Hello,

We build factory robots and sell them from a catalogue to machine builders and integrators. We need a six-axis industrial robot arm for machine tending and packing, and expect to sell 800 a year. It belongs in the middle of the market: price matters, but not at the expense of accuracy.

It must carry 12 kg, with the load's centre up to 50 mm in front of the tool face, and reach 1400 mm from the base axis to the wrist centre. It should return to a point within ±0.1 mm. Every joint should reach at least 150°/s, and the base joint should turn at least 200° each way. If power fails, the arm must hold its load. If control fails, the links must not crash into each other.

Cells are tight. Above its base the arm may be no wider than 260 mm, and the base may extend no more than 320 mm behind its axis, plugs excluded. Two people should be able to lift it into place, so keep it under 70 kg.

It bolts to our stands with four M12 bolts on a 160 mm square. Our grippers need four M5 threads on a 27 mm circle, a 12 mm centring bore and a 4 mm pin hole 21.5 mm from the centre. They also need a 15-wire signal line, Ethernet, a force sensor line and two 6 mm air lines at the wrist, with nothing hanging outside.

Our separate controller runs from 230 V single phase and may draw 2.5 kW. The arm works indoors, in dry, dusty halls from 5 to 40 °C.

We have machining, sheet metal, painting, wiring and assembly in house. Foundries, forges, moulders, extruders, gear cutters and the usual component suppliers are within reach.

Regards,
Product management

## Design

**What 12 kg at full stretch asks of each joint**

The base axis to the shoulder joint J2 is 100 mm. An upper arm of 650 mm and a forearm of 650 mm, set 30 mm above the elbow joint, give 100 + 650 + √(650² + 30²) = 1401 mm to the wrist centre. The tool face lies 80 mm further out.

With the arm level, the load's centre is 1.43 m from J2: 12 × 9.81 × 1.43 = 168 N m. I estimate 175 N m more for the links, so J2 holds about 345 N m. The elbow, J3, holds 12 × 9.81 × 0.78 = 92 N m of load and about 40 N m of links. J5 holds 12 × 9.81 × 0.13 = 15 N m of load and about 1 N m of the wrist itself.

**Gearing without lost motion**

Planetary gearing with 3 arcminutes of play would let the load move 1.2 mm at 1.43 m. Strain wave reducers avoid that play, and their crossed-roller bearings also carry the joint.

| Joint | Motor | Total ratio | Top speed | Continuous / peak |
|---|---|---|---|---|
| J1 | 1000 W | 180 | 200°/s | 340 / 730 N m |
| J2 | 750 W | 216 | 167°/s | 370 / 800 N m |
| J3 | 400 W | 180 | 200°/s | 140 / 217 N m |
| J4 | 150 W | 121.5 | 300°/s | 40 / 120 N m |
| J5 | 150 W | 100 | 360°/s | 27 / 37 N m |
| J6 | 150 W | 50 | 720°/s | 15 / 34 N m |

Each motor then turns at about 6000 rpm, below its 6500 limit. For J2: 167 / 6 × 216 = 6012 rpm.

**Keeping the shoulder under 260 mm**

A J2 motor in line with its reducer is 132 mm long. Starting at the cheek's wall, 80 mm from the middle, it would reach 212 mm, against 118 mm for the other side: 330 mm in all. I put the motor below the joint, between the cheeks, and drive the reducer by a toothed belt. The shoulder is then 236 mm wide and the elbow 214 mm.

J1's motor stands upright behind the column, which leaves the J1 axis free for the harness. A block, a soft thermal pad and a finned sink lead its heat out of the closed box to an 80 mm fan.

**Two cheeks at J2 and J3**

A one-sided arm saves a casting, but J1's peak torque would then tilt a single bearing. Between two cheeks the hub has crossed rollers on the left and a ball bearing on the right, about 105 mm apart. At 730 N m each takes 730 / 0.105 = 7 kN. The right bearing can slide 0.5 mm, so it doesn't fight the rollers over the axial position.

The right side arm is a separate casting, so the hub can go in sideways. The upper arm bolts to the hub with four M10 screws on a 114 mm square. J2's peak alone adds at most 800 / (2 × 0.114) = 3.5 kN to each.

**Cast links**

The nine structural links are sand-cast A356, with 1° of draft and 2 to 3 mm of stock on most machined faces. Welded steel could match their stiffness with thinner walls, but it would need stress relieving before its bearing seats are bored. Die casting makes thinner links, but 800 a year is little to spread such large dies over.

The upper arm's waist is about 116 × 108 mm with a 5.5 mm wall. As a hollow ellipse it has a section modulus of 48,000 mm³, so J2's whole peak gives 800,000 / 48,000 = 17 MPa. The forearm's waist is 90 × 94 mm with a 4.5 mm wall, and J3's peak gives about 8 MPa there. Stiffness and castable walls set these sizes, not strength.

The curved covers carry none of the arm's load and are moulded ABS. Lids, motor plates and brackets are laser cut, so their many different outlines need no tooling.

**A short wrist**

A J6 motor behind its own reducer would be 92 mm long, with only 48 mm between the J5 axis and the reducer's seat. It can't reach back past that axis, because the J5 bearing there leaves 16.5 mm beside the middle and the motor needs 20 mm. The tool face would have to move out by at least 44 mm, which adds 5 N m to J5. Both wrist motors therefore sit in the fork, behind the joint. Belts run down its two sides, and a pair of mitre gears turns the drive to J6. The price is that moving J5 also turns J6, which the controller must cancel.

**Lines through the joints**

Lines laid outside would catch, so the harness runs inside. It rises through a 40 mm sleeve in J1, crosses J2 and J3 on their axes on the right, and passes J4 through a 25.2 mm bore. On the axes it twists rather than stretches. Over the 385 mm between the clamps beside J4, a line 5 mm off centre needs only 0.4 mm more length at 200° of roll.

Split rubber bushes and clips grip the bundle on both sides of these joints. The brackets are slit, so lines go in one at a time with their plugs on.

**When power or control fails**

Every motor has a spring-applied brake. J2's 3.8 N m becomes 3.8 × 216 = 820 N m at the joint, against 345. J3's gives 1.6 × 180 = 288 against about 132, and J5's 0.55 × 100 = 55 against 16.

Steel arcs with polyurethane buffers stop J2 and J3. The buffers first touch 1.5° beyond the working ranges. J2's arc sits on two 8 mm dowels at a radius of 95 mm. At peak torque a buffer takes 800 / 0.0945 = 8.5 kN. It lies outside the pair of dowels, so the nearer one carries about 7 kN, or 140 MPa in shear. Running into it at 167°/s is worse: the 12 kg alone bring 12 × (1.43 × 2.91)² / 2 = 104 J, so even squeezed flat the 8 mm buffer takes 104 / 0.008 = 13 kN more. The J2 and J3 stops must be sized for full speed, which may cost some range. The upper arm's fork is hollowed where the rolling forearm sweeps past it.

J3 turns from −28° to 198°. The fork has room down to −62.5°, but there the forearm could reach the base. With the buffer squeezed flat, at −33.4°, the forearm's axis passes 650 × cos 33.4° + 30 = 573 mm from J2. The wrist's nose reaches 86 mm in from it, to 487 mm. On that side the base reaches at most 483 mm from J2, at the rear box's lower corners. The price is working room: the wrist centre comes no nearer to J2 than 695 mm, against 338 mm at −62.5°.

At the upper end a flat buffer lets J3 run on to 198 + 1.5 + 3.9 = 203.4°. The fork is hollowed for 203.5°, where the forearm still clears it by about 1 mm. A range up to 202° would use that up with half a millimetre of the buffer's 4 mm, as the tight spots lie about twice as far from J3 as the buffers. Forearm and hollow are both left as cast there, and sand castings can vary by more than that 1 mm, so the hollow must be deepened or machined. The clearance then needs checking on the first castings.

J5 is stopped by a 12 mm polyurethane pad, screwed to the wall between the wrist fork's cheeks. Without it the wrist's nose would strike the fork at about 138°. J5 turns 130° each way, and the nose meets the pad at about 132°, which leaves 6 mm to squeeze. At 360°/s the 12 kg bring 12 × (0.13 × 6.28)² / 2 = 4 J, or 0.7 kN over those 6 mm. The motor's rotor adds to that.

**Putting it together**

1. The shoulder, with the J1 reducer and pulley, goes down into the base and is bolted from below.
2. The hub, with the J2 reducer and input shaft, goes to the left cheek. The side arm closes the joint.
3. The upper arm goes on the hub, and the elbow slides into its fork with the J4 drive already inside.
4. The forearm, wrist fork and wrist follow, then the harness and covers.

Motor, plate and pulley are built on the bench as one unit. Slots in each plate let the motor slide to tension its belt. J2, J3 and wrist belts lie directly under side covers. The harness runs through the J1 and J4 pulleys, so changing those belts means unthreading it.

**Check against the brief**

The model that follows still lacks J2 and J3 stops sized for full speed, stops for J1 and J4, more room in the upper arm's fork, and gaskets. It can't be released without them.

- Load and reach: 1401 mm is met, against 1400. Static torque is within the continuous figure at J5, 16 of 27 N m. At J2 and J3 it isn't shown: 345 of 370 and 132 of 140 N m rest on my estimates for the links, which must be worked out from their masses.
- Life: J3's 10,000-hour rating is only 87 N m. Less 40 N m for the links, that holds about 6 kg at full stretch, so constant work with 12 kg there shortens its life, to about 10,000 × (87 / 132)³ = 2,900 hours at rated speed. J5's rating is 16 N m, which 12 kg takes up in full. This stays open: the buyer must name the duty, or J3 needs a larger reducer. The controller must also lower accelerations with heavy loads.
- Repeatability of ±0.1 mm: to be tested.
- Speed: the gearing gives 167°/s at the slowest joint. Lifting 12 kg at full stretch at 150°/s takes 345 × 2.62 = 900 W, plus gearing losses, from a 750 W motor, so only short moves are possible. Its torque at 5400 rpm must be worked out; if that falls short, J2 needs a larger motor. To be tested.
- Base rotation: met, ±240° against ±200°. J1 has no fixed stop, only pads for an optional one, so the controller guards the harness. If control fails, J1 and J4 can tear it: both still need stops that allow more than a full turn.
- Width: met, 236 of 260 mm. Base behind its axis: met, 284 of 320 mm over the fan's screws.
- Mass: met, 63 kg against 70.
- Stand and gripper: met, with 13 mm holes on a 160 mm square, four M5 threads on a 27 mm circle, a 12 mm bore and a 4 mm pin hole at 21.5 mm. The threads start 5.7 mm deep: do the buyer's screws reach them? Wrist lines: met as far as the outlets on the wrist fork. From there to the gripper they must run outside. A question to the buyer: may this last stretch stay outside? Inside, it would need a new, hollow wrist.
- Holding without power: met on brake torque. Stopping at full speed: to be tested.
- No crash between links if control fails: missed. The stops of J2, J3 and J5 end each range before links meet, but those of J2 and J3 may not survive a run into them at full speed. Their buffers' travel, their dowels and the final angles have to be worked out. There is little room to give: with J2's buffer flat the upper arm clears the base's rear box by only about 5 mm, with J3's the wrist's nose by 4 mm, and J3 mustn't pass 203.5°. J5's pad has to be tested at full speed.
- Supply: the motor ratings add up to 2600 W, so the controller must hold the total to 2.5 kW. To be tested.
- Dust, motor heat at 40 °C and starting at 5 °C: to be tested. Covers and lids must first get gaskets, which the model lacks.
- Price: not costed.

One more risk remains. The shoulder casting may hold a shrinkage void, and the first ones should be cut open.

design.py (build123d, millimetres) builds the pieces and their assembly, and ends with product, the parts list, where each made piece names the folder of its shop programs. Its other words: bodies: what moves as one, the first standing still; joins: how the copies of a body hold; joints: a tree, each at 0 in the pose drawn; couples: gears, screws, belts and cables; cables: drawn only; order: each copy with the way it comes from, and how far; show: about six seconds of the product at work; stands: false if it is held, hung or bolted down; mounted: what a wall, door or bench holds; yearly: how many are made in a year; spec: the ratings, loads, sizes and flows of such a product; drives: what moves each axis; tools: tool points with their payload. Part 1 of 5:

FILE: design.py
"""Six-axis industrial arm, 12 kg at 1400 mm. Each link is drawn at its zero pose: x forward, y to its left, z up."""
import math
from collections import defaultdict, namedtuple
from contextlib import contextmanager
from functools import cache

from build123d import *


# ---------------------------------------------------------------- axes
J2_X, J2_Z = 100, 472
UPPER_ARM, ELBOW_RISE, FOREARM, FLANGE_X = 650, 30, 650, 80
POSE = (59, 30, -25, 0, -28, 0)
RANGES = ((-240, 240), (-135, 55), (-28, 198), (-200, 200), (-130, 130), (-360, 360))
SPEEDS = (200, 167, 200, 300, 360, 720)
OVERRUN = 1.5  # from each end of the J2 and J3 ranges to the first touch of a buffer

BASE = Rot(0, 0, -90)
ARM1 = BASE * Rot(0, 0, POSE[0])
ARM2 = ARM1 * Pos(J2_X, 0, J2_Z) * Rot(0, -POSE[1], 0)
ARM3 = ARM2 * Pos(0, 0, UPPER_ARM) * Rot(0, -POSE[2], 0)
ARM4 = ARM3 * Pos(FOREARM, 0, ELBOW_RISE) * Rot(POSE[3], 0, 0)
ARM5 = ARM4 * Rot(0, -POSE[4], 0)
ARM6 = ARM5 * Rot(POSE[5], 0, 0)

# ---------------------------------------------------------------- shop sizes
STOCK, DRAFT, PRINT, LEAD_IN = 2, 1, 18, 0.5  # machining stock, casting draft, core print, chamfer on seats
SHEET, THIN_SHEET, COVER_THREAD = 1.9, 1.21, 8.5
PITCH = {3: 0.5, 4: 0.7, 5: 0.8, 6: 1, 8: 1.25, 10: 1.5, 12: 1.75}
CLEAR = {3: 3.4, 4: 4.5, 5: 5.5, 6: 6.6, 8: 9, 10: 11}
HEAD = {3: 5.5, 4: 7, 5: 8.5, 6: 10, 8: 13, 10: 16}
KEY = {3: 2.5, 4: 3, 5: 4, 6: 5, 8: 6, 10: 8}
WASHER = {3: (3.2, 7, 0.5), 4: (4.3, 9, 0.8), 5: (5.3, 10, 1), 6: (6.4, 12, 1.6)}
X, Y, Z, ORIGIN = Vector(1, 0, 0), Vector(0, 1, 0), Vector(0, 0, 1), [(0, 0)]
ADD, CUT, KEEP = Mode.ADD, Mode.SUBTRACT, Mode.INTERSECT


# ---------------------------------------------------------------- sketches
def polar(r, angle, about=(0, 0)):
    return about[0] + r * math.cos(math.radians(angle)), about[1] + r * math.sin(math.radians(angle))


def circle_of(d, count, start=0, about=(0, 0)):
    return [polar(d / 2, start + 360 * k / count, about) for k in range(count)]


def grid(us, vs):
    return [(u, v) for u in us for v in vs]


def swung(spots, angle, about=(0, 0)):
    """Spots (or circles) turned about the origin, then shifted to about."""
    c, s = polar(1, angle)
    return [(about[0] + u * c - v * s, about[1] + u * s + v * c, *rest) for u, v, *rest in spots]


def grown(circles, by):
    return [(u, v, r + by) for u, v, r in circles]


def disc(d, at=(0, 0)):
    return [(*at, d / 2)]


def rounded(points):
    """The circles of a polygon whose corners are (u, v) or (u, v, radius)."""
    points = [(*p, 0)[:3] for p in points]
    if sum(a[0] * b[1] - a[1] * b[0] for a, b in zip(points, points[1:] + points[:1])) < 0:
        points.reverse()
    circles = []
    for before, (u, v, r), after in zip(points[-1:] + points, points, points[1:] + points[:1]):
        a, b = (Vector(p[0] - u, p[1] - v).normalized() for p in (before, after))
        centre = Vector(u, v) + (a + b).normalized() * (r / math.sin(math.radians(a.get_angle(b)) / 2))
        circles.append((centre.X, centre.Y, math.copysign(r, b.cross(a).Z)))
    return circles


def rect(u0, u1, v0, v1, r=0):
    return rounded([(u0, v0, r), (u1, v0, r), (u1, v1, r), (u0, v1, r)])


def square(side, r, at=(0, 0)):
    return rect(at[0] - side / 2, at[0] + side / 2, at[1] - side / 2, at[1] + side / 2, r)


def mirrored(points):
    """Half an outline and its mirror image across the u axis."""
    return points + [(u, -v, *r) for u, v, *r in points[::-1] if v]


def tangents(circles):
    """The straight runs of a string round circles, each from one circle to the next."""
    runs = []
    for (u0, v0, r0), (u1, v1, r1) in zip(circles, circles[1:] + circles[:1]):
        out = math.degrees(math.atan2(v1 - v0, u1 - u0) - math.acos((r0 - r1) / math.hypot(u1 - u0, v1 - v0)))
        runs.append((Vector(polar(r0, out, (u0, v0))), Vector(polar(r1, out, (u1, v1)))))
    return runs


def outline(circles):
    """The face that a string makes round circles (u, v, r), anticlockwise; a negative r is a hollow."""
    if len(circles) == 1:
        return Face(Wire.make_circle(circles[0][2], Plane((*circles[0][:2], 0))))
    runs, edges = tangents(circles), []
    for (a, b), (c, _) in zip(runs, runs[1:] + runs[:1]):
        edges.append(Edge.make_line(a, b))
        if (c - b).length > 1e-6:
            edges.append(Edge.make_tangent_arc(b, b - a, c))
    return Face(Wire(edges))


def oval(plane, u, half_u, half_v, *fullness):
    """A section between an ellipse (fullness 2) and a rectangle, centred on u; a second fullness is that of the -u half."""
    points = []
    for c, s in circle_of(2, 32):
        n = fullness[-(c < 0)]
        r = (abs(c) ** n + abs(s) ** n) ** (-1 / n)
        points.append(plane.from_local_coords((u + half_u * r * c, half_v * r * s)))
    return Face(Wire([Edge.make_spline(points, periodic=True, parameters=list(range(33)))]))


# ---------------------------------------------------------------- features of the part being built
class Site(namedtuple("Site", "plane way")):
    """A face of a piece: the plane that gives its coordinates, and the way that it looks."""

    def point(self, spot=(0, 0), lift=0):
        return self.plane.from_local_coords(tuple(spot[:2])) + self.way * lift

    def at(self, spot=(0, 0), lift=0, turn=0):
        return Plane(self.point(spot, lift), self.plane.from_local_coords(polar(1, turn)) - self.plane.origin, self.way).location

    def up(self, lift):
        return Site(Plane(self.point(lift=lift), self.plane.x_dir, self.plane.z_dir), self.way)

    def flipped(self):
        return Site(self.plane, -self.way)


def left(y): return Site(Plane.XZ.offset(-y), Y)
def right(y): return Site(Plane.XZ.offset(y), -Y)
def front(x): return Site(Plane.YZ.offset(x), X)
def rear(x): return Site(Plane.YZ.offset(x), -X)
def top(z): return Site(Plane.XY.offset(z), Z)
def under(z): return Site(Plane.XY.offset(z), -Z)


def sides(y):
    return left(y), right(y)


def slant(x, z, angle):
    """A face through (x, z) that looks toward angle (0 forward, 90 up); its v runs along y."""
    c, s = polar(1, angle)
    return Site(Plane((x, 0, z), (s, 0, -c), (c, 0, s)), Vector(c, 0, s))


def pad(site, circles, height, mode=ADD, draft=0):
    """Extrudes an outline from a face, outward or (negative) inward."""
    sketch, way = site.plane * outline(circles), site.way * math.copysign(1, height)
    extrude(sketch if sketch.normal_at().dot(way) > 0 else -sketch, abs(height), dir=way, taper=draft, mode=mode)


def drafted(circles, up, down=None, mode=ADD, parting=left(0)):
    """Extrudes an outline both ways from the parting, with casting draft."""
    with BuildPart() as block:
        pad(parting, circles, up, draft=DRAFT)
        pad(parting, circles, -(down or up), draft=DRAFT)
    add(block.part, mode=mode)


def spin(profile, at=Location(), mode=ADD):
    """Revolves a profile of (r, z) or (r, z, radius) about the z axis of a place."""
    revolve(at * (Plane.XZ * outline(rounded(profile))), Plane(at).location.z_axis, mode=mode)


def ring(inside, outside, z0, z1, mode=ADD):
    spin([(inside / 2, z0), (outside / 2, z0), (outside / 2, z1), (inside / 2, z1)], mode=mode)


def posts(site, spots, d, height, mode=ADD):
    with Locations(*[site.at(spot, min(height, 0)) for spot in spots]):
        Cylinder(d / 2, abs(height), align=(Align.CENTER, Align.CENTER, Align.MIN), mode=mode)


Hole = namedtuple("Hole", "kind site spots d depth cored", defaults=[0])
Flat = namedtuple("Flat", "kind site circles rise island", defaults=[None])


def tapped(site, spots, d, depth): return Hole("tap", site, spots, d, depth)
def tapped_through(site, spots, d, depth): return Hole("tap through", site, spots, d, depth)
def drilled(site, spots, d, depth): return Hole("drill", site, spots, d, depth)
def reamed(site, spots, d, depth): return Hole("ream", site, spots, d, depth)
def sunk(site, spots, d, depth): return Hole("counterbore", site, spots, d, depth)
def bored(site, spot, d, depth, cored=0): return Hole("bore", site, [spot], d, depth, cored)
def seat(site, spot, d, depth, cored=0): return Hole("seat", site, [spot], d, depth, cored)
def faced(site, *window, rise=2 * STOCK): return Flat("face", site, rect(*window), rise)
def pocket(site, circles, rise=STOCK + 1, island=None): return Flat("pocket", site, circles, rise, island)


def hole_profile(hole):
    """Half the section of a hole. A blind thread is drilled three pitches deeper, a blind dowel hole 1 mm."""
    r, depth = hole.d / 2, hole.depth
    if hole.kind in ("tap", "ream"):
        core, more = (r - PITCH[hole.d] / 2, 3 * PITCH[hole.d]) if hole.kind == "tap" else (r - 0.1, 1)
        return [(0, 0), (r, 0), (r, -depth), (core, -depth), (core, -depth - more), (0, -depth - more - core * math.tan(math.radians(20)))]
    if hole.kind == "ream in a jig":
        return [(0, 0), (r, 0), (r, -depth - 1), (0, -depth - 1 - r * math.tan(math.radians(31)))]
    mouth = [(r + LEAD_IN, 0), (r, -LEAD_IN)] if hole.kind == "seat" else [(r, 0)]
    return [(0, 0), *mouth, (r, -depth), (0, -depth)]


def machine(cuts):
    """Takes faces, pockets, bores and holes off the part, one after the other."""
    for cut in cuts:
        with BuildPart() as tool:
            if isinstance(cut, Hole):
                spin(hole_profile(cut))
            else:
                pad(cut.site, cut.circles, cut.rise)
                if cut.island:
                    pad(cut.site, cut.island, cut.rise, CUT)
        with Locations(*([cut.site.at(spot) for spot in cut.spots] if isinstance(cut, Hole) else [Location()])):
            add(tool.part, mode=CUT)


Casting = namedtuple("Casting", "body cores")  # the cores run out of the body as their prints


def cast(casting):
    add(casting.body)
    for core in casting.cores:
        add(core, mode=CUT)


# ---------------------------------------------------------------- bought drives
Motor = namedtuple("Motor", "watts side pilot bolts screw shaft reach stator brake encoder grams holds")  # holds: the brake's N m
MOTOR_1000 = Motor(1000, 80, 70, 90, 5, 19, 35, 92, 33, 21, 3700, 3.8)
MOTOR_750 = Motor(750, 80, 70, 90, 5, 19, 35, 78, 33, 21, 3000, 3.8)
MOTOR_400 = Motor(400, 60, 50, 70, 4, 14, 30, 70, 28, 20, 1600, 1.6)
MOTOR_150 = Motor(150, 40, 30, 46, 3, 8, 20, 54, 22, 16, 650, 0.55)

# Hat-type strain wave units. The flexspline is bolted to the outer ring of the crossed-roller bearing, the circular spline to its inner ring.
Reducer = namedtuple("Reducer", "size ratio outer outer_bolts outer_count inner inner_bolts inner_count screw width step cup grip shaft bore grams")
J1_REDUCER = Reducer(40, 100, 170, 158, 12, 140, 122, 16, 6, 38, 3, 106, 29, 59, 46, 6000)
J2_REDUCER = Reducer(40, 120, 170, 158, 12, 140, 122, 16, 6, 44, 3, 106, 32, 0, 22, 5100)
J3_REDUCER = Reducer(25, 120, 110, 102, 12, 88, 77, 16, 4, 28, 3, 66, 23, 0, 14, 1300)
J4_REDUCER = Reducer(25, 80, 110, 102, 12, 88, 77, 16, 4, 28, 3, 66, 23, 33, 29, 1700)
J5_REDUCER = Reducer(17, 100, 80, 74, 8, 63, 54, 8, 3, 16.5, 1.5, 45, 11, 0, 8, 420)
J6_RATIO, J6_D, J6_BOLTS, J6_SEAT_X, J6_FRONT_X, J6_GRAMS = 50, 62, 55, 48, 68, 420

Belt = namedtuple("Belt", "pitch length width small large")  # small and large: the pulleys' teeth
J1_BELT, J2_BELT, J3_BELT = Belt(5, 540, 15, 30, 54), Belt(5, 510, 15, 30, 54), Belt(5, 470, 9, 24, 36)
J4_BELT, WRIST_BELT = Belt(3, 213, 6, 32, 48), Belt(3, 345, 6, 32, 32)

Bearing = namedtuple("Bearing", "name bore outside width flange", defaults=[None])  # flange: its diameter and thickness
J2_OUTER, J2_INNER, J2_SUPPORT = Bearing("6904", 20, 37, 9), Bearing("6003", 17, 35, 10), Bearing("6812", 60, 78, 10)
J3_INPUT, J3_SUPPORT = Bearing("6001", 12, 28, 8), Bearing("6809", 45, 58, 7)
J5_OUTER, J5_INNER, J5_SUPPORT, CROSS_BEARING = Bearing("F688", 8, 16, 5, (18, 1.1)), Bearing("686", 6, 13, 5), Bearing("6805", 25, 37, 7), Bearing("688", 8, 16, 5)
SPRING_GAP, SPRING_PRESS = 1.5, 0.3  # the room for a wave washer, and how far it is drawn into what it presses on
FLOAT = 0.5  # the crossed rollers locate J2 and J3; the support bearing opposite slides on its spigot by this much
# The input bearings inside the two hollow units: the bearing, its housing's diameter, and the z that the rear and the front cover span, each with the middles of its races
UNIT_BEARINGS = {J1_REDUCER: (Bearing("6813", 65, 85, 10), 98, (-41, -26, [-31]), (-3.5, 11, [1.5])), J4_REDUCER: (Bearing("6808", 40, 52, 7), 58, (-37, -18, [-29.5, -21.5]), (-3.5, 0, []))}

Seal = namedtuple("Seal", "bore outside width")  # radial shaft seals to DIN 3760; end caps have no bore
J2_SEAL, J3_SEAL, J2_END_CAP, J3_END_CAP = Seal(25, 32, 5), Seal(17, 24, 5), Seal(0, 26, 6.5), Seal(0, 20, 4)


def centres(belt):
    """The distance between a belt's pulleys."""
    free = belt.length - belt.pitch * (belt.small + belt.large) / 2
    return (free + math.sqrt(free ** 2 - 2 * (belt.pitch * (belt.large - belt.small) / math.pi) ** 2)) / 4


def outer_bolts(unit, about=(0, 0)):
    return circle_of(unit.outer_bolts, unit.outer_count, 180 / unit.outer_count, about)


def inner_bolts(unit, about=(0, 0), turn=0):
    return circle_of(unit.inner_bolts, unit.inner_count, turn + 180 / unit.inner_count, about)


def cheek(length, upper, lower, waist, hollow):
    """Two circles with a waist between them; u runs from the motor to the joint."""
    return [(length, 0, upper), (length / 2, waist + hollow, -hollow), (0, 0, lower), (length / 2, -waist - hollow, -hollow)]


# ---------------------------------------------------------------- base
COLUMN_R, COLUMN_FOOT_R, COLUMN_TAPER_Z, COLUMN_TOP, J1_GAP, BASE_WALL = 92.5, 88.5, 176, 249, 2, 7
FOOT, FOOT_REAR, FOOT_TOP, FOOT_SEAT, DATUM_HALF = 100, -106, 20, 16, 50
FOOT_HOLES, FOOT_HOLE_D = grid((-80, 80), (-80, 80)), 13
BOX_REAR, BOX_HALF, BOX_FLOOR, BOX_TOP, BOX_RIM, DECK_R, DECK_TOP = -218.6, 89, 7, 233, 12.5, 115, 246
BOLT_RECESS = ((BOX_HALF + 1, -126, -6, 136), (61, -98, -62, 84))  # y, then x from, x to and top there
LIFT_HOLES, LIFT_PAD_Y = [(-50, 150), (30, 150)], 95  # M12, for lifting eyes or for the bracket of the optional J1 stop
GREASE_PORT, GREASE_PAD_Y, GREASE_COVER, NIPPLE_RECESS = (7, 185), 94, 32, 3.5
GREASE_SCREWS = swung(grid((-11, 11), (-11, 11)), 0, GREASE_PORT)
BASE_MOUTH, BASE_COVER_D, BASE_COVER_Z, BASE_COVER_SCREWS = 150, 176, 5, circle_of(164, 8, 22.5)
HATCH, REAR_MOUTH = (-204, -127, -72, 72), (-76, 76, 19.5, 219)
HATCH_SCREWS = grid((-211.5, -121.5), (-70, 0, 70))
FLOOR_SEAT, FLOOR_MOUTH, FLOOR_SCREWS = BOX_FLOOR + STOCK, (-193, -145, -55, 55), grid((-201, -137), (-66, 66))  # for the version with its cables underneath
REAR_SCREWS = [*grid((-82, 82), (14, 72, 130, 226)), (-27, 14), (27, 14), (12, 226)]
J1_FACE, J1_SHELF, J1_SEAT, J1_BELT_Z = 214, 10, 163, 187  # reducer's face, shelf under it, motor's face, middle of the belt
J1_MOTOR = (-centres(J1_BELT), 0)
J1_PLATE_SCREWS = grid((-18, 18), (-55, 55))
STANDOFFS, STANDOFF, LEDGE, EARTH_STUD = grid([0], (-64, 64)), 50, 14, (J1_MOTOR[0], 52)  # posts of the harness's bracket; the motor's ledges

# ---------------------------------------------------------------- arm 1: shoulder and side arm
J2, SHOULDER_LEAN = (J2_X, J2_Z), 35
SHOULDER_ANGLE = 90 - SHOULDER_LEAN
J2_MOTOR = polar(-centres(J2_BELT), SHOULDER_ANGLE, J2)
SHOULDER_CHEEK = cheek(centres(J2_BELT), 75, 75, 63, 70)
SHOULDER_RIM_Y, SHOULDER_HALF, J2_FACE, CHEEK_WALL = 102, 118, 72, 6
SHOULDER_COVER_SCREWS = grid((0, centres(J2_BELT)), (-68, 68))
TURRET_Z, HUB_ROOM_R = COLUMN_TOP + J1_GAP, 93.5
J1_BACK, SHOULDER_FLOOR = J1_FACE + J1_REDUCER.step + J1_REDUCER.width, 11
J2_WALL_Y, J2_SEAT, J2_BELT_Y = 80, 78, 98.5  # under the reducer's screws, motor's face, middle of the belt
J2_SEAL_Y, J2_BEARING_Y, J2_RETAINER_SCREWS = 70, 75.5, circle_of(48, 3, 90)  # inner faces of the input shaft's seal and fixed bearing
J2_BOSS_Y = J2_BEARING_Y + J2_OUTER.width
J2_PLATE_SCREWS = grid((-22, 22), (-51, 51))
SIDE_ARM_SCREWS = [*[polar(62, a) for a in (148, 170, 192, 214, 236, 255, 290)], (52, 36)]
SIDE_ARM_DOWELS = [polar(62, 181), polar(55, 272)]
BACK_OFFSET, BACK_X, BACK_Z = 58, -95, 275  # the centre cover's face from the cheek's axis; the block under it
BACK = slant(*polar(BACK_OFFSET, SHOULDER_ANGLE + 90, J2_MOTOR), SHOULDER_ANGLE + 90)
BACK_PLAN = mirrored([(62, 69, 6), (-42, 69, 20), (-104, 38, 14)])
BACK_SCREWS = [*grid((52, -38), (-62, 62)), (-91, 0)]
SHOULDER_PAD_Y, SHOULDER_THREADS = 82, [(-61, 291.5), (-61, 301.5)]
J1_PORTS, J2_PORTS = [polar(47, a) for a in (140, -140)], circle_of(98, 2, SHOULDER_ANGLE + 67.5, J2)  # M5, grease inlet and outlet of each reducer
SLEEVE_HEAD, SLEEVE_D, SLEEVE_BORE = 56, 44, 40  # J1 cable sleeve


def on_shoulder(spots):
    return swung(spots, SHOULDER_ANGLE, J2_MOTOR)


# ---------------------------------------------------------------- arm 2: hub and upper arm
HUB_R, HUB_HALF, SEAM_TILT = 89, 70, 10
SEAM = slant(-10, 100, 90 + SEAM_TILT)
SEAM_SCREWS, SEAM_DOWELS, SEAM_FLANGE = grid((-57, 57), (-57, 57)), [(-56, -20), (56, -20)], 12
J2_BACK = J2_FACE - J2_REDUCER.step - J2_REDUCER.width
Stop = namedtuple("Stop", "inner outer start end thick buffer")  # radii, angles of the square ends, thickness; each buffer's width, height and thickness
J2_STOP = Stop(86, 111, 55, 135, 15.88, (16, 15, 8))
J2_STOP_SCREWS = [polar(97, a) for a in (J2_STOP.start + 14, J2_STOP.end - 14)]
J2_STOP_DOWELS = [polar(95, a) for a in (J2_STOP.start + 22, J2_STOP.end - 22)]
STOP_NOTCH_TOP = 88
BEAM = [  # z, middle x, half depth, half width, fullness in front and behind
    (80, -8, 106, 69.8, 8, 6), (110, -9, 96, 69.3, 7, 5), (140, -10, 78, 65.5, 5, 3.5), (170, -13, 66, 60.5, 3.4, 2.6), (200, -16.5, 62, 57, 2.7, 2.3),
    (230, -19, 59.5, 54.8, 2.5, 2.2), (260, -20.5, 58, 54, 2.4, 2.2), (290, -20.5, 58, 54.2, 2.5, 2.35), (320, -20, 59.8, 55.8, 2.8, 2.6), (350, -19, 65, 59, 3.3, 3.1),
    (380, -19, 74, 63, 4.2, 4), (410, -19.5, 86, 66.6, 5.5, 5.2), (440, -20, 96, 68.6, 6.5, 6.5), (470, -20, 100, 69, 7, 7), (500, -20, 100, 69, 7, 7)]
BEAM_ROOM = [
    (60, -6, 46, 46, 2), (90, -8, 46, 46, 2), (120, -10, 50, 50, 2), (150, -12.5, 58, 56, 2.1), (180, -15, 57.5, 53.5, 2.3), (210, -17.5, 55, 50.3, 2.3),
    (240, -19.5, 53, 48.6, 2.25), (270, -20.5, 52.2, 48.2, 2.25), (300, -20.5, 52.6, 48.8, 2.45), (330, -20, 53.6, 51, 2.9), (360, -20, 54, 54, 3.8),
    (390, -20, 54, 58, 4.8), (420, -20, 53.5, 60.5, 5.2), (450, -20, 50, 60, 5), (480, -21, 44, 58, 4.6)]
BEAM_SIDE = [(68, 70), (42, 240, 400), (41.5, 495), (-81, 495), (-80, 235, 400), (-81.5, 70)]
# Radius and x of the room that the forearm's corners sweep as J4 turns, with a millimetre to spare
FOREARM_SWEEP = [(58, 64), (70.2, 93), (70.2, 108), (66.5, 138), (62, 230)]
FORK_ROOM = (-62.5, 203.5)  # J3's angles that the fork is hollowed for; with a buffer squeezed flat J3 stays between them
FORK_SEAM, FORK_STEP = slant(-20, 428, 90 + SEAM_TILT), 0.7
J3, ELBOW_LEAN = (0, UPPER_ARM), 8
ELBOW_ANGLE = 90 - ELBOW_LEAN
J3_MOTOR, J3_MOTOR_TURN = polar(-centres(J3_BELT), ELBOW_ANGLE, J3), 22
ELBOW_CHEEK = [(centres(J3_BELT), 0, 59), (0, 1.5, 62), (centres(J3_BELT) / 2, -357, -300)]  # straight behind, hollow in front
ELBOW_RIM_Y, ELBOW_HALF, ELBOW_GAP = 92, 107, (70.5, 65)  # the fork's inner faces, left and right
ELBOW_COVER_SCREWS = [*grid([centres(J3_BELT)], (-53.5, 53.5)), (12, -54.5), (12, 57.5)]
CROTCH = [(47, 400), (38, 534, 26), (-8, 540, 40), (-78, 516, 22), (-86, 400)]
J3_FACE, J3_WALL_Y, J3_SEAT, J3_BELT_Y, TRUNNION_Y = 65, 75, 72, 89.5, 73
J3_PLATE_SCREWS, J3_RETAINER_SCREWS = [(-22, -41), (-22, 41), (-48, 0)], circle_of(38, 3, 90)
CHEEK_BACK_ANGLE = ELBOW_ANGLE + 90 - math.degrees(math.atan((sum(ELBOW_CHEEK[1][1:]) - ELBOW_CHEEK[0][2]) / centres(J3_BELT)))
CHEEK_BACK, CHEEK_THREADS = slant(*polar(60, CHEEK_BACK_ANGLE, J3), CHEEK_BACK_ANGLE), grid((-10, -110, -120), [80])
TRUNNION_PILOT, TRUNNION_SCREWS = 50, circle_of(62, 6, 52)


def on_fork(spots):
    return swung(spots, ELBOW_ANGLE, J3_MOTOR)


# ---------------------------------------------------------------- arm 3: elbow
J4, DRUM_R, DRUM_HALF, NOSE_HALF, NOSE_X, ELBOW_WALL = (0, ELBOW_RISE), 60, 62, 60.5, 96, 5.5
J3_BACK = J3_FACE - J3_REDUCER.step - J3_REDUCER.width
TAIL_TILT, TAIL_OFFSET, TAIL_R = 10.5, 59.5, 99
TAIL = slant(*polar(TAIL_OFFSET, 180 - TAIL_TILT), 180 - TAIL_TILT)
TAIL_PLAN = mirrored([(78, 33, 6), (52, 57, 12), (-58, 57, 10), (-70, 45, 6)])
TAIL_SCREWS = [*grid([62], (-39, 39)), *grid([-59], (-46, 46))]
J3_STOP, J3_STOP_SEAT = Stop(58, 74, -51, 52, 6.35, (15, 6, 4)), 3.5
J3_STOP_SCREWS, J3_STOP_DOWELS = ([polar((J3_STOP.inner + J3_STOP.outer) / 2, a) for a in (J3_STOP.start + inset, J3_STOP.end - inset)] for inset in (9, 23))
J3_PORTS, ELBOW_CLAMP = [polar(23, a) for a in (70, 150)], [(-38, 34)]  # M5 grease inlet and vent behind the J3 reducer; the clip of the J4 motor's leads
LAMP, LAMP_WALL, ELBOW_THREADS = (-15, -19), 6.5, grid((15, 45), (-20, 20))
ELBOW_HATCH, ELBOW_HATCH_Z = (-37, -14), 1 - DRUM_R
ELBOW_HATCH_SCREWS = swung(grid((-17, 17), (-22, 22)), 0, ELBOW_HATCH)
J4_BACK, J4_SEAT, J4_BELT_X, J4_MOTOR_ANGLE = 68, 31, 42.5, -97  # reducer's back, motor plate's seat, middle of the belt
J4_FACE = J4_BACK + J4_REDUCER.width + J4_REDUCER.step
ELBOW_BRACKET_SCREWS = grid([-36], (19, 33))
J4_MOTOR = polar(centres(J4_BELT), J4_MOTOR_ANGLE, J4)
SMALL_PLATE_SCREWS, SMALL_PLATE_THICK = [(-30.5, -11), (-30.5, 11)], 3.04


def nose(inset=0):
    """The section of the elbow's nose and of the J4 flange: a square with round corners and a low ridge on the parting."""
    h, flat = NOSE_HALF - inset, 31 - inset / 2
    half = [(h + 0.5, 0), (h, flat, 8), (50.8 - 0.75 * inset, 50.8 - 0.75 * inset, 50), (flat, h, 8)]
    return rounded([(v, u, *r) for u, v, *r in mirrored(half + [(-u, v, *r) for u, v, *r in half[::-1]])])


# ---------------------------------------------------------------- arm 4: forearm and wrist fork; x from the wrist centre
J4_FLANGE_X = NOSE_X + 1 - FOREARM
TUBE_REAR, TUBE_FRONT, TUBE_FLANGE, TUBE_PILOT = J4_FLANGE_X + 7, -228, 7, 88
TUBE = [  # x, half width, half height, fullness
    (-552, 60.6, 60.6, 3.1), (-522, 58.6, 59, 3), (-492, 56.2, 57, 2.9), (-462, 53.8, 55, 2.8), (-432, 51.2, 52.8, 2.7), (-402, 48.6, 50.4, 2.6), (-372, 46.4, 48.2, 2.55),
    (-342, 45.2, 46.8, 2.5), (-312, 46, 47.4, 2.5), (-282, 50.8, 51.8, 2.5), (-252, 57, 57.4, 2.5), (-222, 59.5, 59.5, 2.5)]
TUBE_WALL, TUBE_SCREWS, TUBE_DOWEL = 4.5, circle_of(118, 4, 45), [(0, 52)]
TUBE_PADS = ((-465, 1, 56), (-256, 1, 57.5), (-423, -1, 53.5))  # x, above or below, height
TUBE_THREADS_Y = (-20, 20)
TUBE_HATCH = slant(-492, -57.5, -86)
TUBE_HATCH_SCREWS = grid((-42, 42), (-17, 17))
FORK_HALF, FORK_GAP, WRIST_R, FORK_TOP, FORK_REAR, FORK_CROTCH, FORK_PILOT = 41, 36, 48.5, 52, -211, -76, 76
FORK_SIDE = [(0, 0, WRIST_R), (-84, WRIST_R + 30, -30), (-106, FORK_TOP - 30, 30), (FORK_REAR + 5, FORK_TOP - 4, 4),
             (FORK_REAR + 5, 4 - FORK_TOP, 4), (-106, 30 - FORK_TOP, 30), (-84, -WRIST_R - 30, -30)]
FORK_SCREWS, FORK_DOWEL = grid((-48, 48), (-17, 17)), [(0, -48)]
FORK_SPIGOT, FORK_BRACKET_SCREWS = TUBE_FRONT - 4, grid((-30, 30), [0])
WRIST_COVER_SCREWS = [(43.5, 0), *grid((0, -82), (-43.5, 43.5)), *grid([-203], (-45, 45))]
WRIST_COVER_PLAN = [(60, 52), (-38, 52, 90), (-84, 62, 60), (-105, 76, 4), (-137, 76, 8), (-220, 57)]
NOTCH_X, NOTCH_Z, WRIST_HALF, OUTLET = -105, 6, 52, (62, 24)
WRIST_MOTOR_ANGLE, WRIST_SEAT, WRIST_BELT_Y = 10.2, 30, 45
J5_MOTOR, J6_MOTOR = polar(centres(WRIST_BELT), 180 - WRIST_MOTOR_ANGLE), polar(centres(WRIST_BELT), 180 + WRIST_MOTOR_ANGLE)
J5_DOWELS = [polar(J5_REDUCER.inner_bolts / 2, a - WRIST_MOTOR_ANGLE) for a in (90, 270)]
DiamondPin = namedtuple("DiamondPin", "shank length head head_length land across")
J5_PIN, J5_PIN_DEPTH = DiamondPin(3.02, 8, 2.95, 4.5, 0.8, 2.2), 9  # the second of the two pins; from the cheek's face to their tips
NOSE_ROOM, J5_BUFFER, J5_BUFFER_SCREWS = 135, (34, 42, 12), grid((-9, 9), [0])  # J5's angle that the fork is scooped for; the width, height and thickness of the pad that stops J5 before
CARTRIDGE_PILOT, CARTRIDGE_SCREWS = 50, [polar(29.5, a) for a in (62, 118, 242, 298)]
AIR_PORTS, AIR_SEATS, HOOD_X = grid([-147], (-34.5, 34.5)), (FORK_TOP - 0.5, 47), -178  # seats: z of the outer and of the inner fitting
HOOD_SCREWS = grid([-187], (-34.5, 34.5))  # they close the two threads beside the hood

# ---------------------------------------------------------------- arms 5 and 6: wrist body and tool flange
BODY_HALF, BODY_R, RIB_HALF, RIB_X, WRIST_NOSE_R = 35.3, 46.5, 15, FLANGE_X - 39.5, 35
BODY_THREADS, BODY_DOWELS = grid((-10, 10), (-39.5, 39.5)), grid([0], (-39.5, 39.5))
J5_BACK = FORK_GAP - J5_REDUCER.step - J5_REDUCER.width
J5_BOSS_D, J5_BOSS_Y, J5_STEP_Y = 22, 21.5, 26  # boss of the input shaft's inner bearing; the shaft's shoulder in the wave generator
TOOL_CIRCLE, TOOL_ENTRY, TOOL_THREAD, TOOL_PIN = 27, 5.7, 8, (21.5, 0)
J6_FACE = FLANGE_X - TOOL_ENTRY - TOOL_THREAD
MITRE_TEETH, MITRE_FRONT, MITRE_BACK = 20, 8.4, 21  # module 1; from the apex to the gear's front and to the shoulder behind it
SHIM, MITRE_SCREW_ANGLES = (8.1, 10, 0.3), (0, 90)  # a shim behind each gear, chosen to set the mesh
WRIST_PLUGS = grid((10, 23), [0])


# ================================================================ castings
def drawn(depth):
    """How much the draft takes off an outline over this depth."""
    return depth * math.tan(math.radians(DRAFT))


def cheek_pocket(site, circles, bosses, depth):
    """The hollow of a cheek under its cover, between the bosses of the cover's screws, with its print."""
    with BuildPart() as hollow:
        pad(site, grown(circles, -CHEEK_WALL), -depth)
        posts(site, bosses, 11, -depth, CUT)
        pad(site, grown(circles, -CHEEK_WALL), PRINT, draft=3)
    return hollow.part


def bolt_recess(sign, wall=0):
    """The hollow in the rear box above a floor bolt."""
    ends = [left(sign * (y - wall)).plane * outline(rect(x0 - wall, x1 + wall, -20, z + wall, 8 + wall)) for y, x0, x1, z in BOLT_RECESS]
    with BuildPart() as recess:
        loft(ends, ruled=True)
    return recess.part


@cache
def base_casting():
    rough_top, shelf = COLUMN_TOP + STOCK + drawn(COLUMN_R), J1_FACE - J1_SHELF - STOCK
    with BuildPart() as body:
        drafted(rect(BOX_REAR - STOCK - drawn(BOX_HALF), -20, BOX_FLOOR - drawn(BOX_HALF), BOX_TOP + STOCK + drawn(BOX_HALF), 3), BOX_HALF)
        with BuildPart() as deck:
            drafted(rect(-130, -20, BOX_TOP - 10, DECK_TOP + 1), BOX_HALF)
            pad(top(0), disc(2 * DECK_R), rough_top, KEEP)
        for sign in (1, -1):
            add(bolt_recess(sign), mode=CUT)
        with BuildPart() as column:
            spin([(0, 10), (COLUMN_R + 2, 10), (COLUMN_R + 2, FOOT_TOP - 1), (COLUMN_FOOT_R, FOOT_TOP + 3, 4), (COLUMN_R, COLUMN_TAPER_Z), (COLUMN_R, rough_top + 1), (0, rough_top + 1)])
            drafted(rect(-FOOT, FOOT, 0, rough_top), FOOT, mode=KEEP)
        with BuildPart() as foot:
            drafted(rect(FOOT_REAR - 1, FOOT - 0.5, -STOCK - drawn(FOOT), FOOT_TOP + 1, 2), FOOT)
            pad(top(-10), rect(FOOT_REAR - 2, FOOT, 1.5 - FOOT, FOOT - 1.5, 12), 40, KEEP)
        drafted(rect(90, FOOT + STOCK + 1, -STOCK, FOOT_SEAT), DATUM_HALF)
        for side in sides(BOX_HALF):
            pad(side, rect(-DATUM_HALF, DATUM_HALF, -1, FOOT_SEAT), FOOT + STOCK - BOX_HALF, draft=DRAFT)
            pad(side.up(-20), [(*spot, 12.5) for spot in LIFT_HOLES], LIFT_PAD_Y + STOCK - BOX_HALF + 20, draft=DRAFT)
        pad(right(80), square(GREASE_COVER + 8, 6, GREASE_PORT), GREASE_PAD_Y + STOCK - 80, draft=DRAFT)
    with BuildPart() as core:
        half = BOX_HALF - BASE_WALL + 1
        pad(rear(-30), rect(-half, half, BOX_FLOOR + BASE_WALL, BOX_TOP - BOX_RIM, 6), -30 - BOX_REAR - BOX_RIM)
        with BuildPart() as under_deck:
            pad(top(shelf), disc(2 * (DECK_R - BASE_WALL)), DECK_TOP - BASE_WALL - shelf)
            pad(rear(-30), rect(2 - half, half - 2, 0, rough_top), 100, KEEP)
        posts(top(shelf), ORIGIN, 2 * COLUMN_R, 60, CUT)
        for sign in (1, -1):
            add(bolt_recess(sign, BASE_WALL - 1), mode=CUT)
            pad(top(J1_SEAT - LEDGE), rect(BOX_REAR, HATCH[1], sign * 45, sign * BOX_HALF, 4), LEDGE - 1.5, CUT)  # ledges for the motor
            pad(top(J1_SEAT - 2), rect(J1_MOTOR[0] - 31, J1_MOTOR[0] + 31, sign * 46, sign * 66, 4), 2 + STOCK, CUT)
        inside, mouth, bore = COLUMN_R - BASE_WALL, BASE_MOUTH / 2, J1_REDUCER.cup / 2 - STOCK
        spin([(0, -PRINT - 8), (mouth, -PRINT), (mouth, FOOT_TOP - 2), (COLUMN_FOOT_R - BASE_WALL, FOOT_TOP + 6, 6), (inside, COLUMN_TAPER_Z), (inside, shelf, 8), (bore, shelf),
              (bore, J1_FACE + 2 + STOCK), (inside - 1, J1_FACE + 2 + STOCK, 3), (inside - 1, rough_top + PRINT), (0, rough_top + PRINT + 8)])
        for side in sides(LIFT_PAD_Y):
            posts(side, LIFT_HOLES, 24, -34, CUT)
        drafted(rect(*HATCH[:2], BOX_TOP - 20, BOX_TOP + PRINT + 4, 4), HATCH[3])
        drafted(rect(BOX_REAR - PRINT - 4, BOX_REAR + 20, *REAR_MOUTH[2:], 4), REAR_MOUTH[1])
    return Casting(body.part, [core.part])


BASE_CUTS = [
    faced(under(0), FOOT_REAR - 2, FOOT + 4, -FOOT - 3, FOOT + 3),
    bored(under(0), (0, 0), BASE_COVER_D, BASE_COVER_Z, BASE_MOUTH),
    pocket(under(FLOOR_SEAT), rect(BOX_REAR - 14, -127, -BOX_HALF - 10, BOX_HALF + 10, 10), 2 * STOCK),
    pocket(under(BOX_FLOOR + BASE_WALL + 1), rect(*FLOOR_MOUTH, 10), BASE_WALL),
    tapped_through(under(FLOOR_SEAT), FLOOR_SCREWS, 4, BASE_WALL - STOCK),
    drilled(under(0), FOOT_HOLES, FOOT_HOLE_D, FOOT_TOP + 1),
    tapped(under(BASE_COVER_Z), BASE_COVER_SCREWS[:3] + BASE_COVER_SCREWS[5:], 4, 9.5),
    tapped_through(under(BASE_COVER_Z), BASE_COVER_SCREWS[3:5], 4, BOX_FLOOR + BASE_WALL - BASE_COVER_Z),
    faced(top(COLUMN_TOP), -COLUMN_R - 1, COLUMN_R + 1, -COLUMN_R - 1, COLUMN_R + 1),
    pocket(top(BOX_TOP), rect(BOX_REAR - 14, -DECK_R - 0.5, -BOX_HALF - 10, BOX_HALF + 10, 10), 2 * STOCK),
    bored(top(COLUMN_TOP), (0, 0), J1_REDUCER.outer + 3, COLUMN_TOP - J1_FACE - 2, 2 * (COLUMN_R - BASE_WALL - 1)),
    bored(top(J1_FACE + 3 + STOCK), (0, 0), J1_REDUCER.outer - 1, STOCK + 1, J1_REDUCER.cup - 2 * STOCK),
    seat(top(J1_FACE + 2), (0, 0), J1_REDUCER.inner + 0.04, 2, J1_REDUCER.cup - 2 * STOCK),
    Flat("back face", under(J1_FACE - J1_SHELF), disc(J1_REDUCER.inner_bolts + 14), STOCK + 1),
    *[pocket(top(J1_SEAT), rect(J1_MOTOR[0] - 35, J1_MOTOR[0] + 35, sign * 41, sign * 70, 10)) for sign in (1, -1)],
    drilled(top(J1_FACE), inner_bolts(J1_REDUCER), CLEAR[6], J1_SHELF),
    tapped_through(top(J1_SEAT), swung(J1_PLATE_SCREWS, 0, J1_MOTOR), 6, LEDGE),
    tapped_through(top(J1_SEAT), [EARTH_STUD], 4, LEDGE),
    tapped_through(top(J1_FACE), STANDOFFS, 4, J1_SHELF),
    tapped(top(BOX_TOP), HATCH_SCREWS, 4, 9.3),
    sunk(top(FOOT_TOP + 1), [s for s in FOOT_HOLES if s[0] > 0], 26, FOOT_TOP + 1 - FOOT_SEAT),
    faced(rear(BOX_REAR), -BOX_HALF - 1, BOX_HALF + 1, BOX_FLOOR - 2, BOX_TOP + 4),
    tapped(rear(BOX_REAR), REAR_SCREWS, 4, 9.3),
    faced(front(FOOT), -DATUM_HALF - 1, DATUM_HALF + 1, -3, FOOT_SEAT + 1),
    *[cut for side in sides(0) for cut in (
        faced(side.up(FOOT), -DATUM_HALF - 1, DATUM_HALF + 1, -3, FOOT_SEAT + 1),
        pocket(side.up(LIFT_PAD_Y), [(*spot, 14) for spot in LIFT_HOLES]),
        pocket(side.up(FOOT - 33), rect(-97, -63, FOOT_SEAT, FOOT_SEAT + 14, 4), 33),
        tapped(side.up(LIFT_PAD_Y), LIFT_HOLES, 12, 22))],
    pocket(right(GREASE_PAD_Y), square(GREASE_COVER + 12, 8, GREASE_PORT)),
    sunk(right(GREASE_PAD_Y), [GREASE_PORT], 12, NIPPLE_RECESS),
    tapped_through(right(GREASE_PAD_Y - NIPPLE_RECESS), [GREASE_PORT], 6, 8),
    tapped_through(right(GREASE_PAD_Y), GREASE_SCREWS, 3, 11)]


def make_base():
    with BuildPart() as part:
        cast(base_casting())
        machine(BASE_CUTS)
    return part.part


def buffer_face(stop, way, turn, r, about, behind=0):
    """A point at radius r in the plane of a stop's first (way -1) or second (1) buffer, or behind that plane, with the joint turned until it touches."""
    return swung([(r, way * (stop.buffer[2] + behind))], (stop.start, stop.end)[way > 0] + turn + way * OVERRUN, about)[0]


def stop_notches(wall=0):
    """The two notches in the left cheek's waist, whose ends stand square to the J2 stop's buffers."""
    corners = ((J2_STOP.inner - 3, 0), (J2_STOP.outer, 0), (J2_STOP.outer, -16), (J2_STOP.inner - 6, -32))
    return [grown(rounded([(*buffer_face(J2_STOP, way, turn, r, J2, behind), 2.5) for r, behind in corners]), wall) for way, turn in zip((-1, 1), RANGES[1])]

@cache
def shoulder_casting():
    bottom, rim, length = TURRET_Z - STOCK - drawn(COLUMN_R), SHOULDER_RIM_Y + STOCK, centres(J2_BELT)
    side_outline = on_shoulder(SHOULDER_CHEEK)
    with BuildPart() as body:
        spin([(0, bottom - 1), (COLUMN_R, bottom - 1), (COLUMN_R, 304, 90), (86, 333, 12), (50, 342), (0, 342)])
        drafted(rounded([(86, bottom + 1), (106, bottom + 1), (106, 274, 4), (88, 302)]), 13)  # lug for an optional J1 stop; the controller limits J1, J4 and J6
        with BuildPart() as block:
            drafted(rect(BACK_X - 1, -30, BACK_Z, 362), SHOULDER_PAD_Y)
            pad(top(BACK_Z - 1), rounded(mirrored([(-20, 73), (-60, 73, 10), (BACK_X - 2, 38, 14)])), 100, KEEP)
        for side in sides(60):
            pad(side, rounded([(-68, BACK_Z + 1, 3), (-40, BACK_Z + 1), (-40, 330), (-68, 316, 4)]), SHOULDER_PAD_Y + STOCK - 60, draft=DRAFT)
        drafted(rect(-120, 120, bottom, 400), rim, mode=KEEP)
        pad(right(J2_FACE + STOCK), grown(side_outline, 3), 30, CUT)
        drafted(grown(side_outline, drawn(rim)), rim, J2_FACE + STOCK)
    with BuildPart() as gap:  # between the cheeks: room for the hub, the slope under it, and the centre cover's face
        back = BACK_OFFSET + STOCK
        drafted(on_shoulder(rounded([(length + 95, -95, 60), (length + 95, 95, 60), (-40, 125, 20), (-125, 95, 10), (-125, back), (62.5, back),
                                     (56.5, 10), (70, -3), (32, -69), (32, -95)])), J2_FACE + 1, J2_FACE + PRINT)
        pad(left(J2_FACE + 1), disc(2 * HUB_ROOM_R, J2), -2 * J2_FACE - 1 - STOCK)
        for notch in stop_notches():
            pad(left(J2_FACE), notch, STOP_NOTCH_TOP - J2_FACE, draft=DRAFT)
        posts(left(J2_FACE - STOCK), [J2], J2_REDUCER.inner + 3, 4, CUT)
        posts(left(J2_FACE - 3 - STOCK), [J2], J2_REDUCER.cup + 2 * STOCK, 4, CUT)
    with BuildPart() as core:
        floor = J1_BACK + 17
        pad(left(63), on_shoulder(rounded([(49, 50, 6), (49, -20, 10), (16, -72, 40), (-58, -62, 50), (-78, 10, 20), (-70, 50, 8)])), -63 - 56)
        spin([(0, bottom - PRINT - 8), (J1_REDUCER.outer / 2 - STOCK, bottom - PRINT), (J1_REDUCER.outer / 2 - STOCK, J1_BACK - STOCK), (SLEEVE_BORE / 2 + 4, J1_BACK - STOCK),
              (SLEEVE_BORE / 2 + 4, J1_BACK + SHOULDER_FLOOR), (66, J1_BACK + SHOULDER_FLOOR, 5), (66, floor + 26, 8), (0, floor + 26)])
        pad(BACK.up(-12), rounded(mirrored([(42, 52, 8), (-36, 52, 16), (-80, 28, 10)])), 12 + STOCK + 2)
        posts(BACK, BACK_SCREWS, 12, -14, CUT)
        posts(right(J2_FACE), on_shoulder(SIDE_ARM_SCREWS), 14, -16, CUT)
        motor_way = on_shoulder(square(MOTOR_750.side + 8, 12))
        pad(left(J2_SEAT + 4), motor_way, -J2_SEAT - 4 - J2_FACE - STOCK)
        pad(right(J2_FACE + STOCK), motor_way, PRINT, draft=3)
        add(cheek_pocket(left(rim), side_outline, on_shoulder(SHOULDER_COVER_SCREWS), rim - J2_WALL_Y - 1))
        for notch in stop_notches(CHEEK_WALL):
            pad(left(J2_WALL_Y), notch, STOP_NOTCH_TOP + CHEEK_WALL - J2_WALL_Y, CUT)
        posts(left(J2_WALL_Y), [J2], J2_OUTER.outside + 21, J2_BOSS_Y + STOCK - J2_WALL_Y, CUT)
    return Casting(body.part, [gap.part - core.part, core.part])


SHOULDER_CUTS = [
    faced(under(TURRET_Z), -COLUMN_R - 1, 108, -COLUMN_R - 1, COLUMN_R + 1),
    bored(under(J1_BACK - STOCK - 1), (0, 0), J1_REDUCER.outer - 2, STOCK + 1, SLEEVE_BORE + 8),
    seat(under(TURRET_Z), (0, 0), J1_REDUCER.outer + 0.04, J1_BACK - TURRET_Z, J1_REDUCER.outer - 2 * STOCK),
    seat(under(J1_BACK), (0, 0), SLEEVE_HEAD, 7, SLEEVE_BORE + 8),
    tapped(under(J1_BACK), outer_bolts(J1_REDUCER), 6, 13),
    tapped_through(under(J1_BACK), J1_PORTS, 5, SHOULDER_FLOOR),
    faced(left(SHOULDER_RIM_Y), -64, 178, 271, 550),
    pocket(left(J2_SEAT), on_shoulder(rounded(mirrored([(46, 46, 10), (30, 61, 10), (-30, 61, 10), (-46, 46, 10)]))), 4),
    pocket(left(SHOULDER_PAD_Y), rounded([(-82, BACK_Z - 6, 5), (-38, BACK_Z - 6, 5), (-38, 284, 5), (-50, 298, 30), (-60, 326, 5), (-82, 320, 5)])),
    pocket(left(J2_BOSS_Y), disc(J2_OUTER.outside + 25, J2)),
    seat(left(J2_BOSS_Y), J2, J2_OUTER.outside, J2_OUTER.width),
    seat(left(J2_BEARING_Y), J2, J2_SEAL.outside, J2_BEARING_Y - J2_SEAL_Y),
    bored(left(J2_SEAL_Y), J2, J2_SEAL.bore + 3, 2 + STOCK),
    tapped(left(J2_BOSS_Y), swung(J2_RETAINER_SCREWS, 0, J2), 3, 7),
    sunk(left(J2_WALL_Y + 2), inner_bolts(J2_REDUCER, J2, SHOULDER_ANGLE) + J2_PORTS, 13, 2),
    tapped_through(left(J2_WALL_Y), J2_PORTS, 5, J2_WALL_Y - J2_FACE + 3 + STOCK),
    drilled(left(J2_WALL_Y), inner_bolts(J2_REDUCER, J2, SHOULDER_ANGLE), CLEAR[6], J2_WALL_Y - J2_FACE + STOCK),
    tapped(left(J2_SEAT), on_shoulder(J2_PLATE_SCREWS), 5, 9.5),
    tapped(left(SHOULDER_RIM_Y), on_shoulder(SHOULDER_COVER_SCREWS), 4, COVER_THREAD),
    tapped(left(SHOULDER_PAD_Y), SHOULDER_THREADS, 4, 8),
    pocket(right(J2_FACE), grown(on_shoulder(SHOULDER_CHEEK), 2.2)),
    pocket(right(SHOULDER_PAD_Y), rect(-82, -38, BACK_Z - 6, 336, 5)),
    pocket(right(-J2_FACE), disc(J2_REDUCER.inner + 6, J2), 4 + STOCK, disc(J2_REDUCER.cup - 0.04, J2)),
    pocket(right(3 - J2_FACE), disc(J2_REDUCER.cup + 4, J2)),
    tapped_through(right(J2_FACE), on_shoulder(SIDE_ARM_SCREWS[:-1]), 6, J2_FACE - 56),
    tapped(right(J2_FACE), on_shoulder(SIDE_ARM_SCREWS[-1:]), 6, 17),
    reamed(right(J2_FACE), on_shoulder(SIDE_ARM_DOWELS), 6, 9),
    tapped(right(SHOULDER_PAD_Y), SHOULDER_THREADS, 4, 8),
    pocket(BACK, rect(-118, 82, -J2_FACE - 12, J2_FACE - 1, 10), 2 * STOCK),
    tapped(BACK, BACK_SCREWS, 4, COVER_THREAD)]


def make_shoulder():
    with BuildPart() as part:
        cast(shoulder_casting())
        machine(SHOULDER_CUTS)
    return part.part


GYRO_HOLES, SPACER_HEIGHT = [(-14, 0), (14, 0)], 5
SIDE_ARM_GYRO = on_shoulder(swung(GYRO_HOLES, 0, (78, -34)))
SIDE_ARM_CLAMP = on_shoulder([(74, -4)])
SIDE_ARM_PARTING = left(STOCK / 2 - J2_FACE)


@cache
def side_arm_casting():
    rim, side_outline = SHOULDER_RIM_Y + STOCK, on_shoulder(SHOULDER_CHEEK)
    with BuildPart() as body:
        drafted(grown(side_outline, drawn(rim - J2_FACE)), STOCK / 2, rim - J2_FACE + STOCK / 2, parting=SIDE_ARM_PARTING)
        pad(right(J2_FACE - STOCK), disc(J2_SUPPORT.bore + 10, J2), -14, draft=2)
    with BuildPart() as core:
        add(cheek_pocket(right(rim), side_outline, on_shoulder(SHOULDER_COVER_SCREWS), rim - J2_WALL_Y - 1))
        posts(right(J2_WALL_Y), SIDE_ARM_GYRO + SIDE_ARM_CLAMP, 12, 2 + STOCK, CUT)
        for way, reach in ((disc(J2_SUPPORT.bore - 12, J2), 16), (on_shoulder(rect(-44, 46, -44, 48, 14)), STOCK)):
            pad(right(J2_WALL_Y + 2), way, J2_FACE - reach - J2_WALL_Y - 2)
            pad(right(J2_FACE - reach), way, -PRINT, draft=3)
    return Casting(body.part, [core.part])


SIDE_ARM_CUTS = [
    pocket(left(-J2_FACE), grown(on_shoulder(SHOULDER_CHEEK), 11), 16 + 1, disc(J2_SUPPORT.bore + 5, J2)),
    pocket(left(4 - FLOAT - J2_FACE), disc(J2_SUPPORT.bore + 44, J2), 13 + FLOAT, disc(J2_SUPPORT.bore - 0.02, J2)),
    pocket(left(4 - J2_FACE + J2_SUPPORT.width), disc(J2_SUPPORT.bore + 4, J2)),
    drilled(left(-J2_FACE), on_shoulder(SIDE_ARM_SCREWS), CLEAR[6], J2_WALL_Y + 1 - J2_FACE),
    Hole("ream through", left(-J2_FACE), on_shoulder(SIDE_ARM_DOWELS), 6.03, J2_WALL_Y + 1 - J2_FACE),
    faced(right(SHOULDER_RIM_Y), -64, 178, 271, 550),
    sunk(right(J2_WALL_Y + 2), on_shoulder(SIDE_ARM_SCREWS), 13, 2),
    sunk(right(J2_WALL_Y + 3 + STOCK), SIDE_ARM_GYRO + SIDE_ARM_CLAMP, 14, STOCK + 1),
    tapped(right(J2_WALL_Y + 2), SIDE_ARM_GYRO, 3, 6.5),
    tapped(right(J2_WALL_Y + 2), SIDE_ARM_CLAMP, 4, 6.5),
    tapped(right(SHOULDER_RIM_Y), on_shoulder(SHOULDER_COVER_SCREWS), 4, COVER_THREAD)]


def make_side_arm():
    with BuildPart() as part:
        cast(side_arm_casting())
        machine(SIDE_ARM_CUTS)
    return part.part


def seam_corner(u, lift=0):
    point = SEAM.point((u, 0), lift)
    return point.X, point.Z


@cache
def hub_casting():
    half, wall, cup = HUB_HALF + STOCK, 7, J2_REDUCER.outer / 2 - STOCK
    with BuildPart() as body:
        drafted([(0, 0, HUB_R + 1), (*seam_corner(70.5, STOCK + 1.3), 0), (*seam_corner(-70.5, STOCK + 1.3), 0)], half, HUB_HALF)
        fillet(body.edges().group_by(Axis.Y)[0], 3)
    with BuildPart() as core:
        pad(right(HUB_HALF - wall), [(0, 0, HUB_R - wall), (*seam_corner(34, -26), 14), (*seam_corner(-34, -26), 14)], wall - HUB_HALF - J2_BACK + 8)
        spin([(J2_REDUCER.outer_bolts / 2 - 7, J2_BACK - 20, 5), (HUB_R + 1, J2_BACK - 20), (HUB_R + 1, J2_BACK), (J2_REDUCER.outer_bolts / 2 - 7, J2_BACK)], left(0).at(), CUT)
        for spot in SEAM_SCREWS:
            posts(SEAM, [spot], 24, -32, CUT)
        boss, hole, way = J2_INNER.outside / 2 + 8, J2_SUPPORT.outside / 2 - 5, J2_END_CAP.outside / 2 - STOCK
        posts(right(HUB_HALF), ORIGIN, J2_SUPPORT.outside + 16, -16, CUT)
        spin([(0, -HUB_HALF - PRINT), (hole - 1, -HUB_HALF - PRINT), (hole, -HUB_HALF), (hole, 0), (way, 0), (way, J2_BACK + 12 + STOCK), (boss, J2_BACK + 12 + STOCK),
              (boss, J2_BACK + STOCK), (cup, J2_BACK + STOCK, 3), (cup, half), (cup - 1, half + PRINT), (0, half + PRINT)], left(0).at())
    return Casting(body.part, [core.part])


HUB_CUTS = [
    faced(left(HUB_HALF), -HUB_R - 2, HUB_R + 2, -HUB_R - 2, 118),
    seat(left(HUB_HALF), (0, 0), J2_REDUCER.outer + 0.04, HUB_HALF - J2_BACK - 12, J2_REDUCER.outer - 2 * STOCK),
    pocket(left(J2_BACK), disc(J2_REDUCER.outer + 0.04), 12, disc(J2_INNER.outside + 12)),
    seat(left(J2_BACK + 12), (0, 0), J2_INNER.outside + 0.02, J2_INNER.width + SPRING_GAP, J2_END_CAP.outside - 2 * STOCK),
    seat(left(J2_BACK + 12 - J2_INNER.width - SPRING_GAP), (0, 0), J2_END_CAP.outside, J2_END_CAP.width, J2_END_CAP.outside - 2 * STOCK),
    tapped(left(J2_BACK), outer_bolts(J2_REDUCER), 6, 15),
    tapped(left(HUB_HALF), J2_STOP_SCREWS, 8, 16),
    reamed(left(HUB_HALF), J2_STOP_DOWELS, 8, 11),
    bored(right(HUB_HALF + 1), (0, 0), J2_SUPPORT.outside + 4, 3, J2_SUPPORT.outside - 10),
    seat(right(HUB_HALF - 2), (0, 0), J2_SUPPORT.outside - 0.02, J2_SUPPORT.width, J2_SUPPORT.outside - 10),
    bored(right(HUB_HALF - 2 - J2_SUPPORT.width), (0, 0), J2_SUPPORT.outside - 5, 5, J2_SUPPORT.outside - 10),
    faced(SEAM, -74, 74, -HUB_HALF - 3, HUB_HALF + 3),
    bored(SEAM, (0, -20), 56, 16),
    tapped(SEAM, SEAM_SCREWS, 10, 20.5),
    reamed(SEAM, SEAM_DOWELS, 8, 9)]


def make_hub():
    with BuildPart() as part:
        cast(hub_casting())
        machine(HUB_CUTS)
    return part.part


FORK_GYRO = on_fork(swung(GYRO_HOLES, 0, (82, -30)))
FORK_CLAMP = on_fork([(78, -2)])


def sector(inner, outer, start, end):
    """A piece of a ring between two angles."""
    arcs = [Edge.make_three_point_arc(*[polar(r, a) for a in (p, (p + q) / 2, q)]) for r, p, q in ((outer, start, end), (inner, end, start))]
    return Face(Wire([arcs[0], Edge.make_line(arcs[0] @ 1, arcs[1] @ 0), arcs[1], Edge.make_line(arcs[1] @ 1, arcs[0] @ 0)]))


def forearm_room(mode, wall=0):
    """What the rolling forearm sweeps with J3 at either end of the fork's room."""
    for turn in FORK_ROOM:
        profile = [(r + wall, x) for r, x in FOREARM_SWEEP]
        spin([(0, profile[0][1]), *profile, (0, profile[-1][1])], slant(*polar(ELBOW_RISE, turn + 90, J3), turn).at(turn=90), mode)
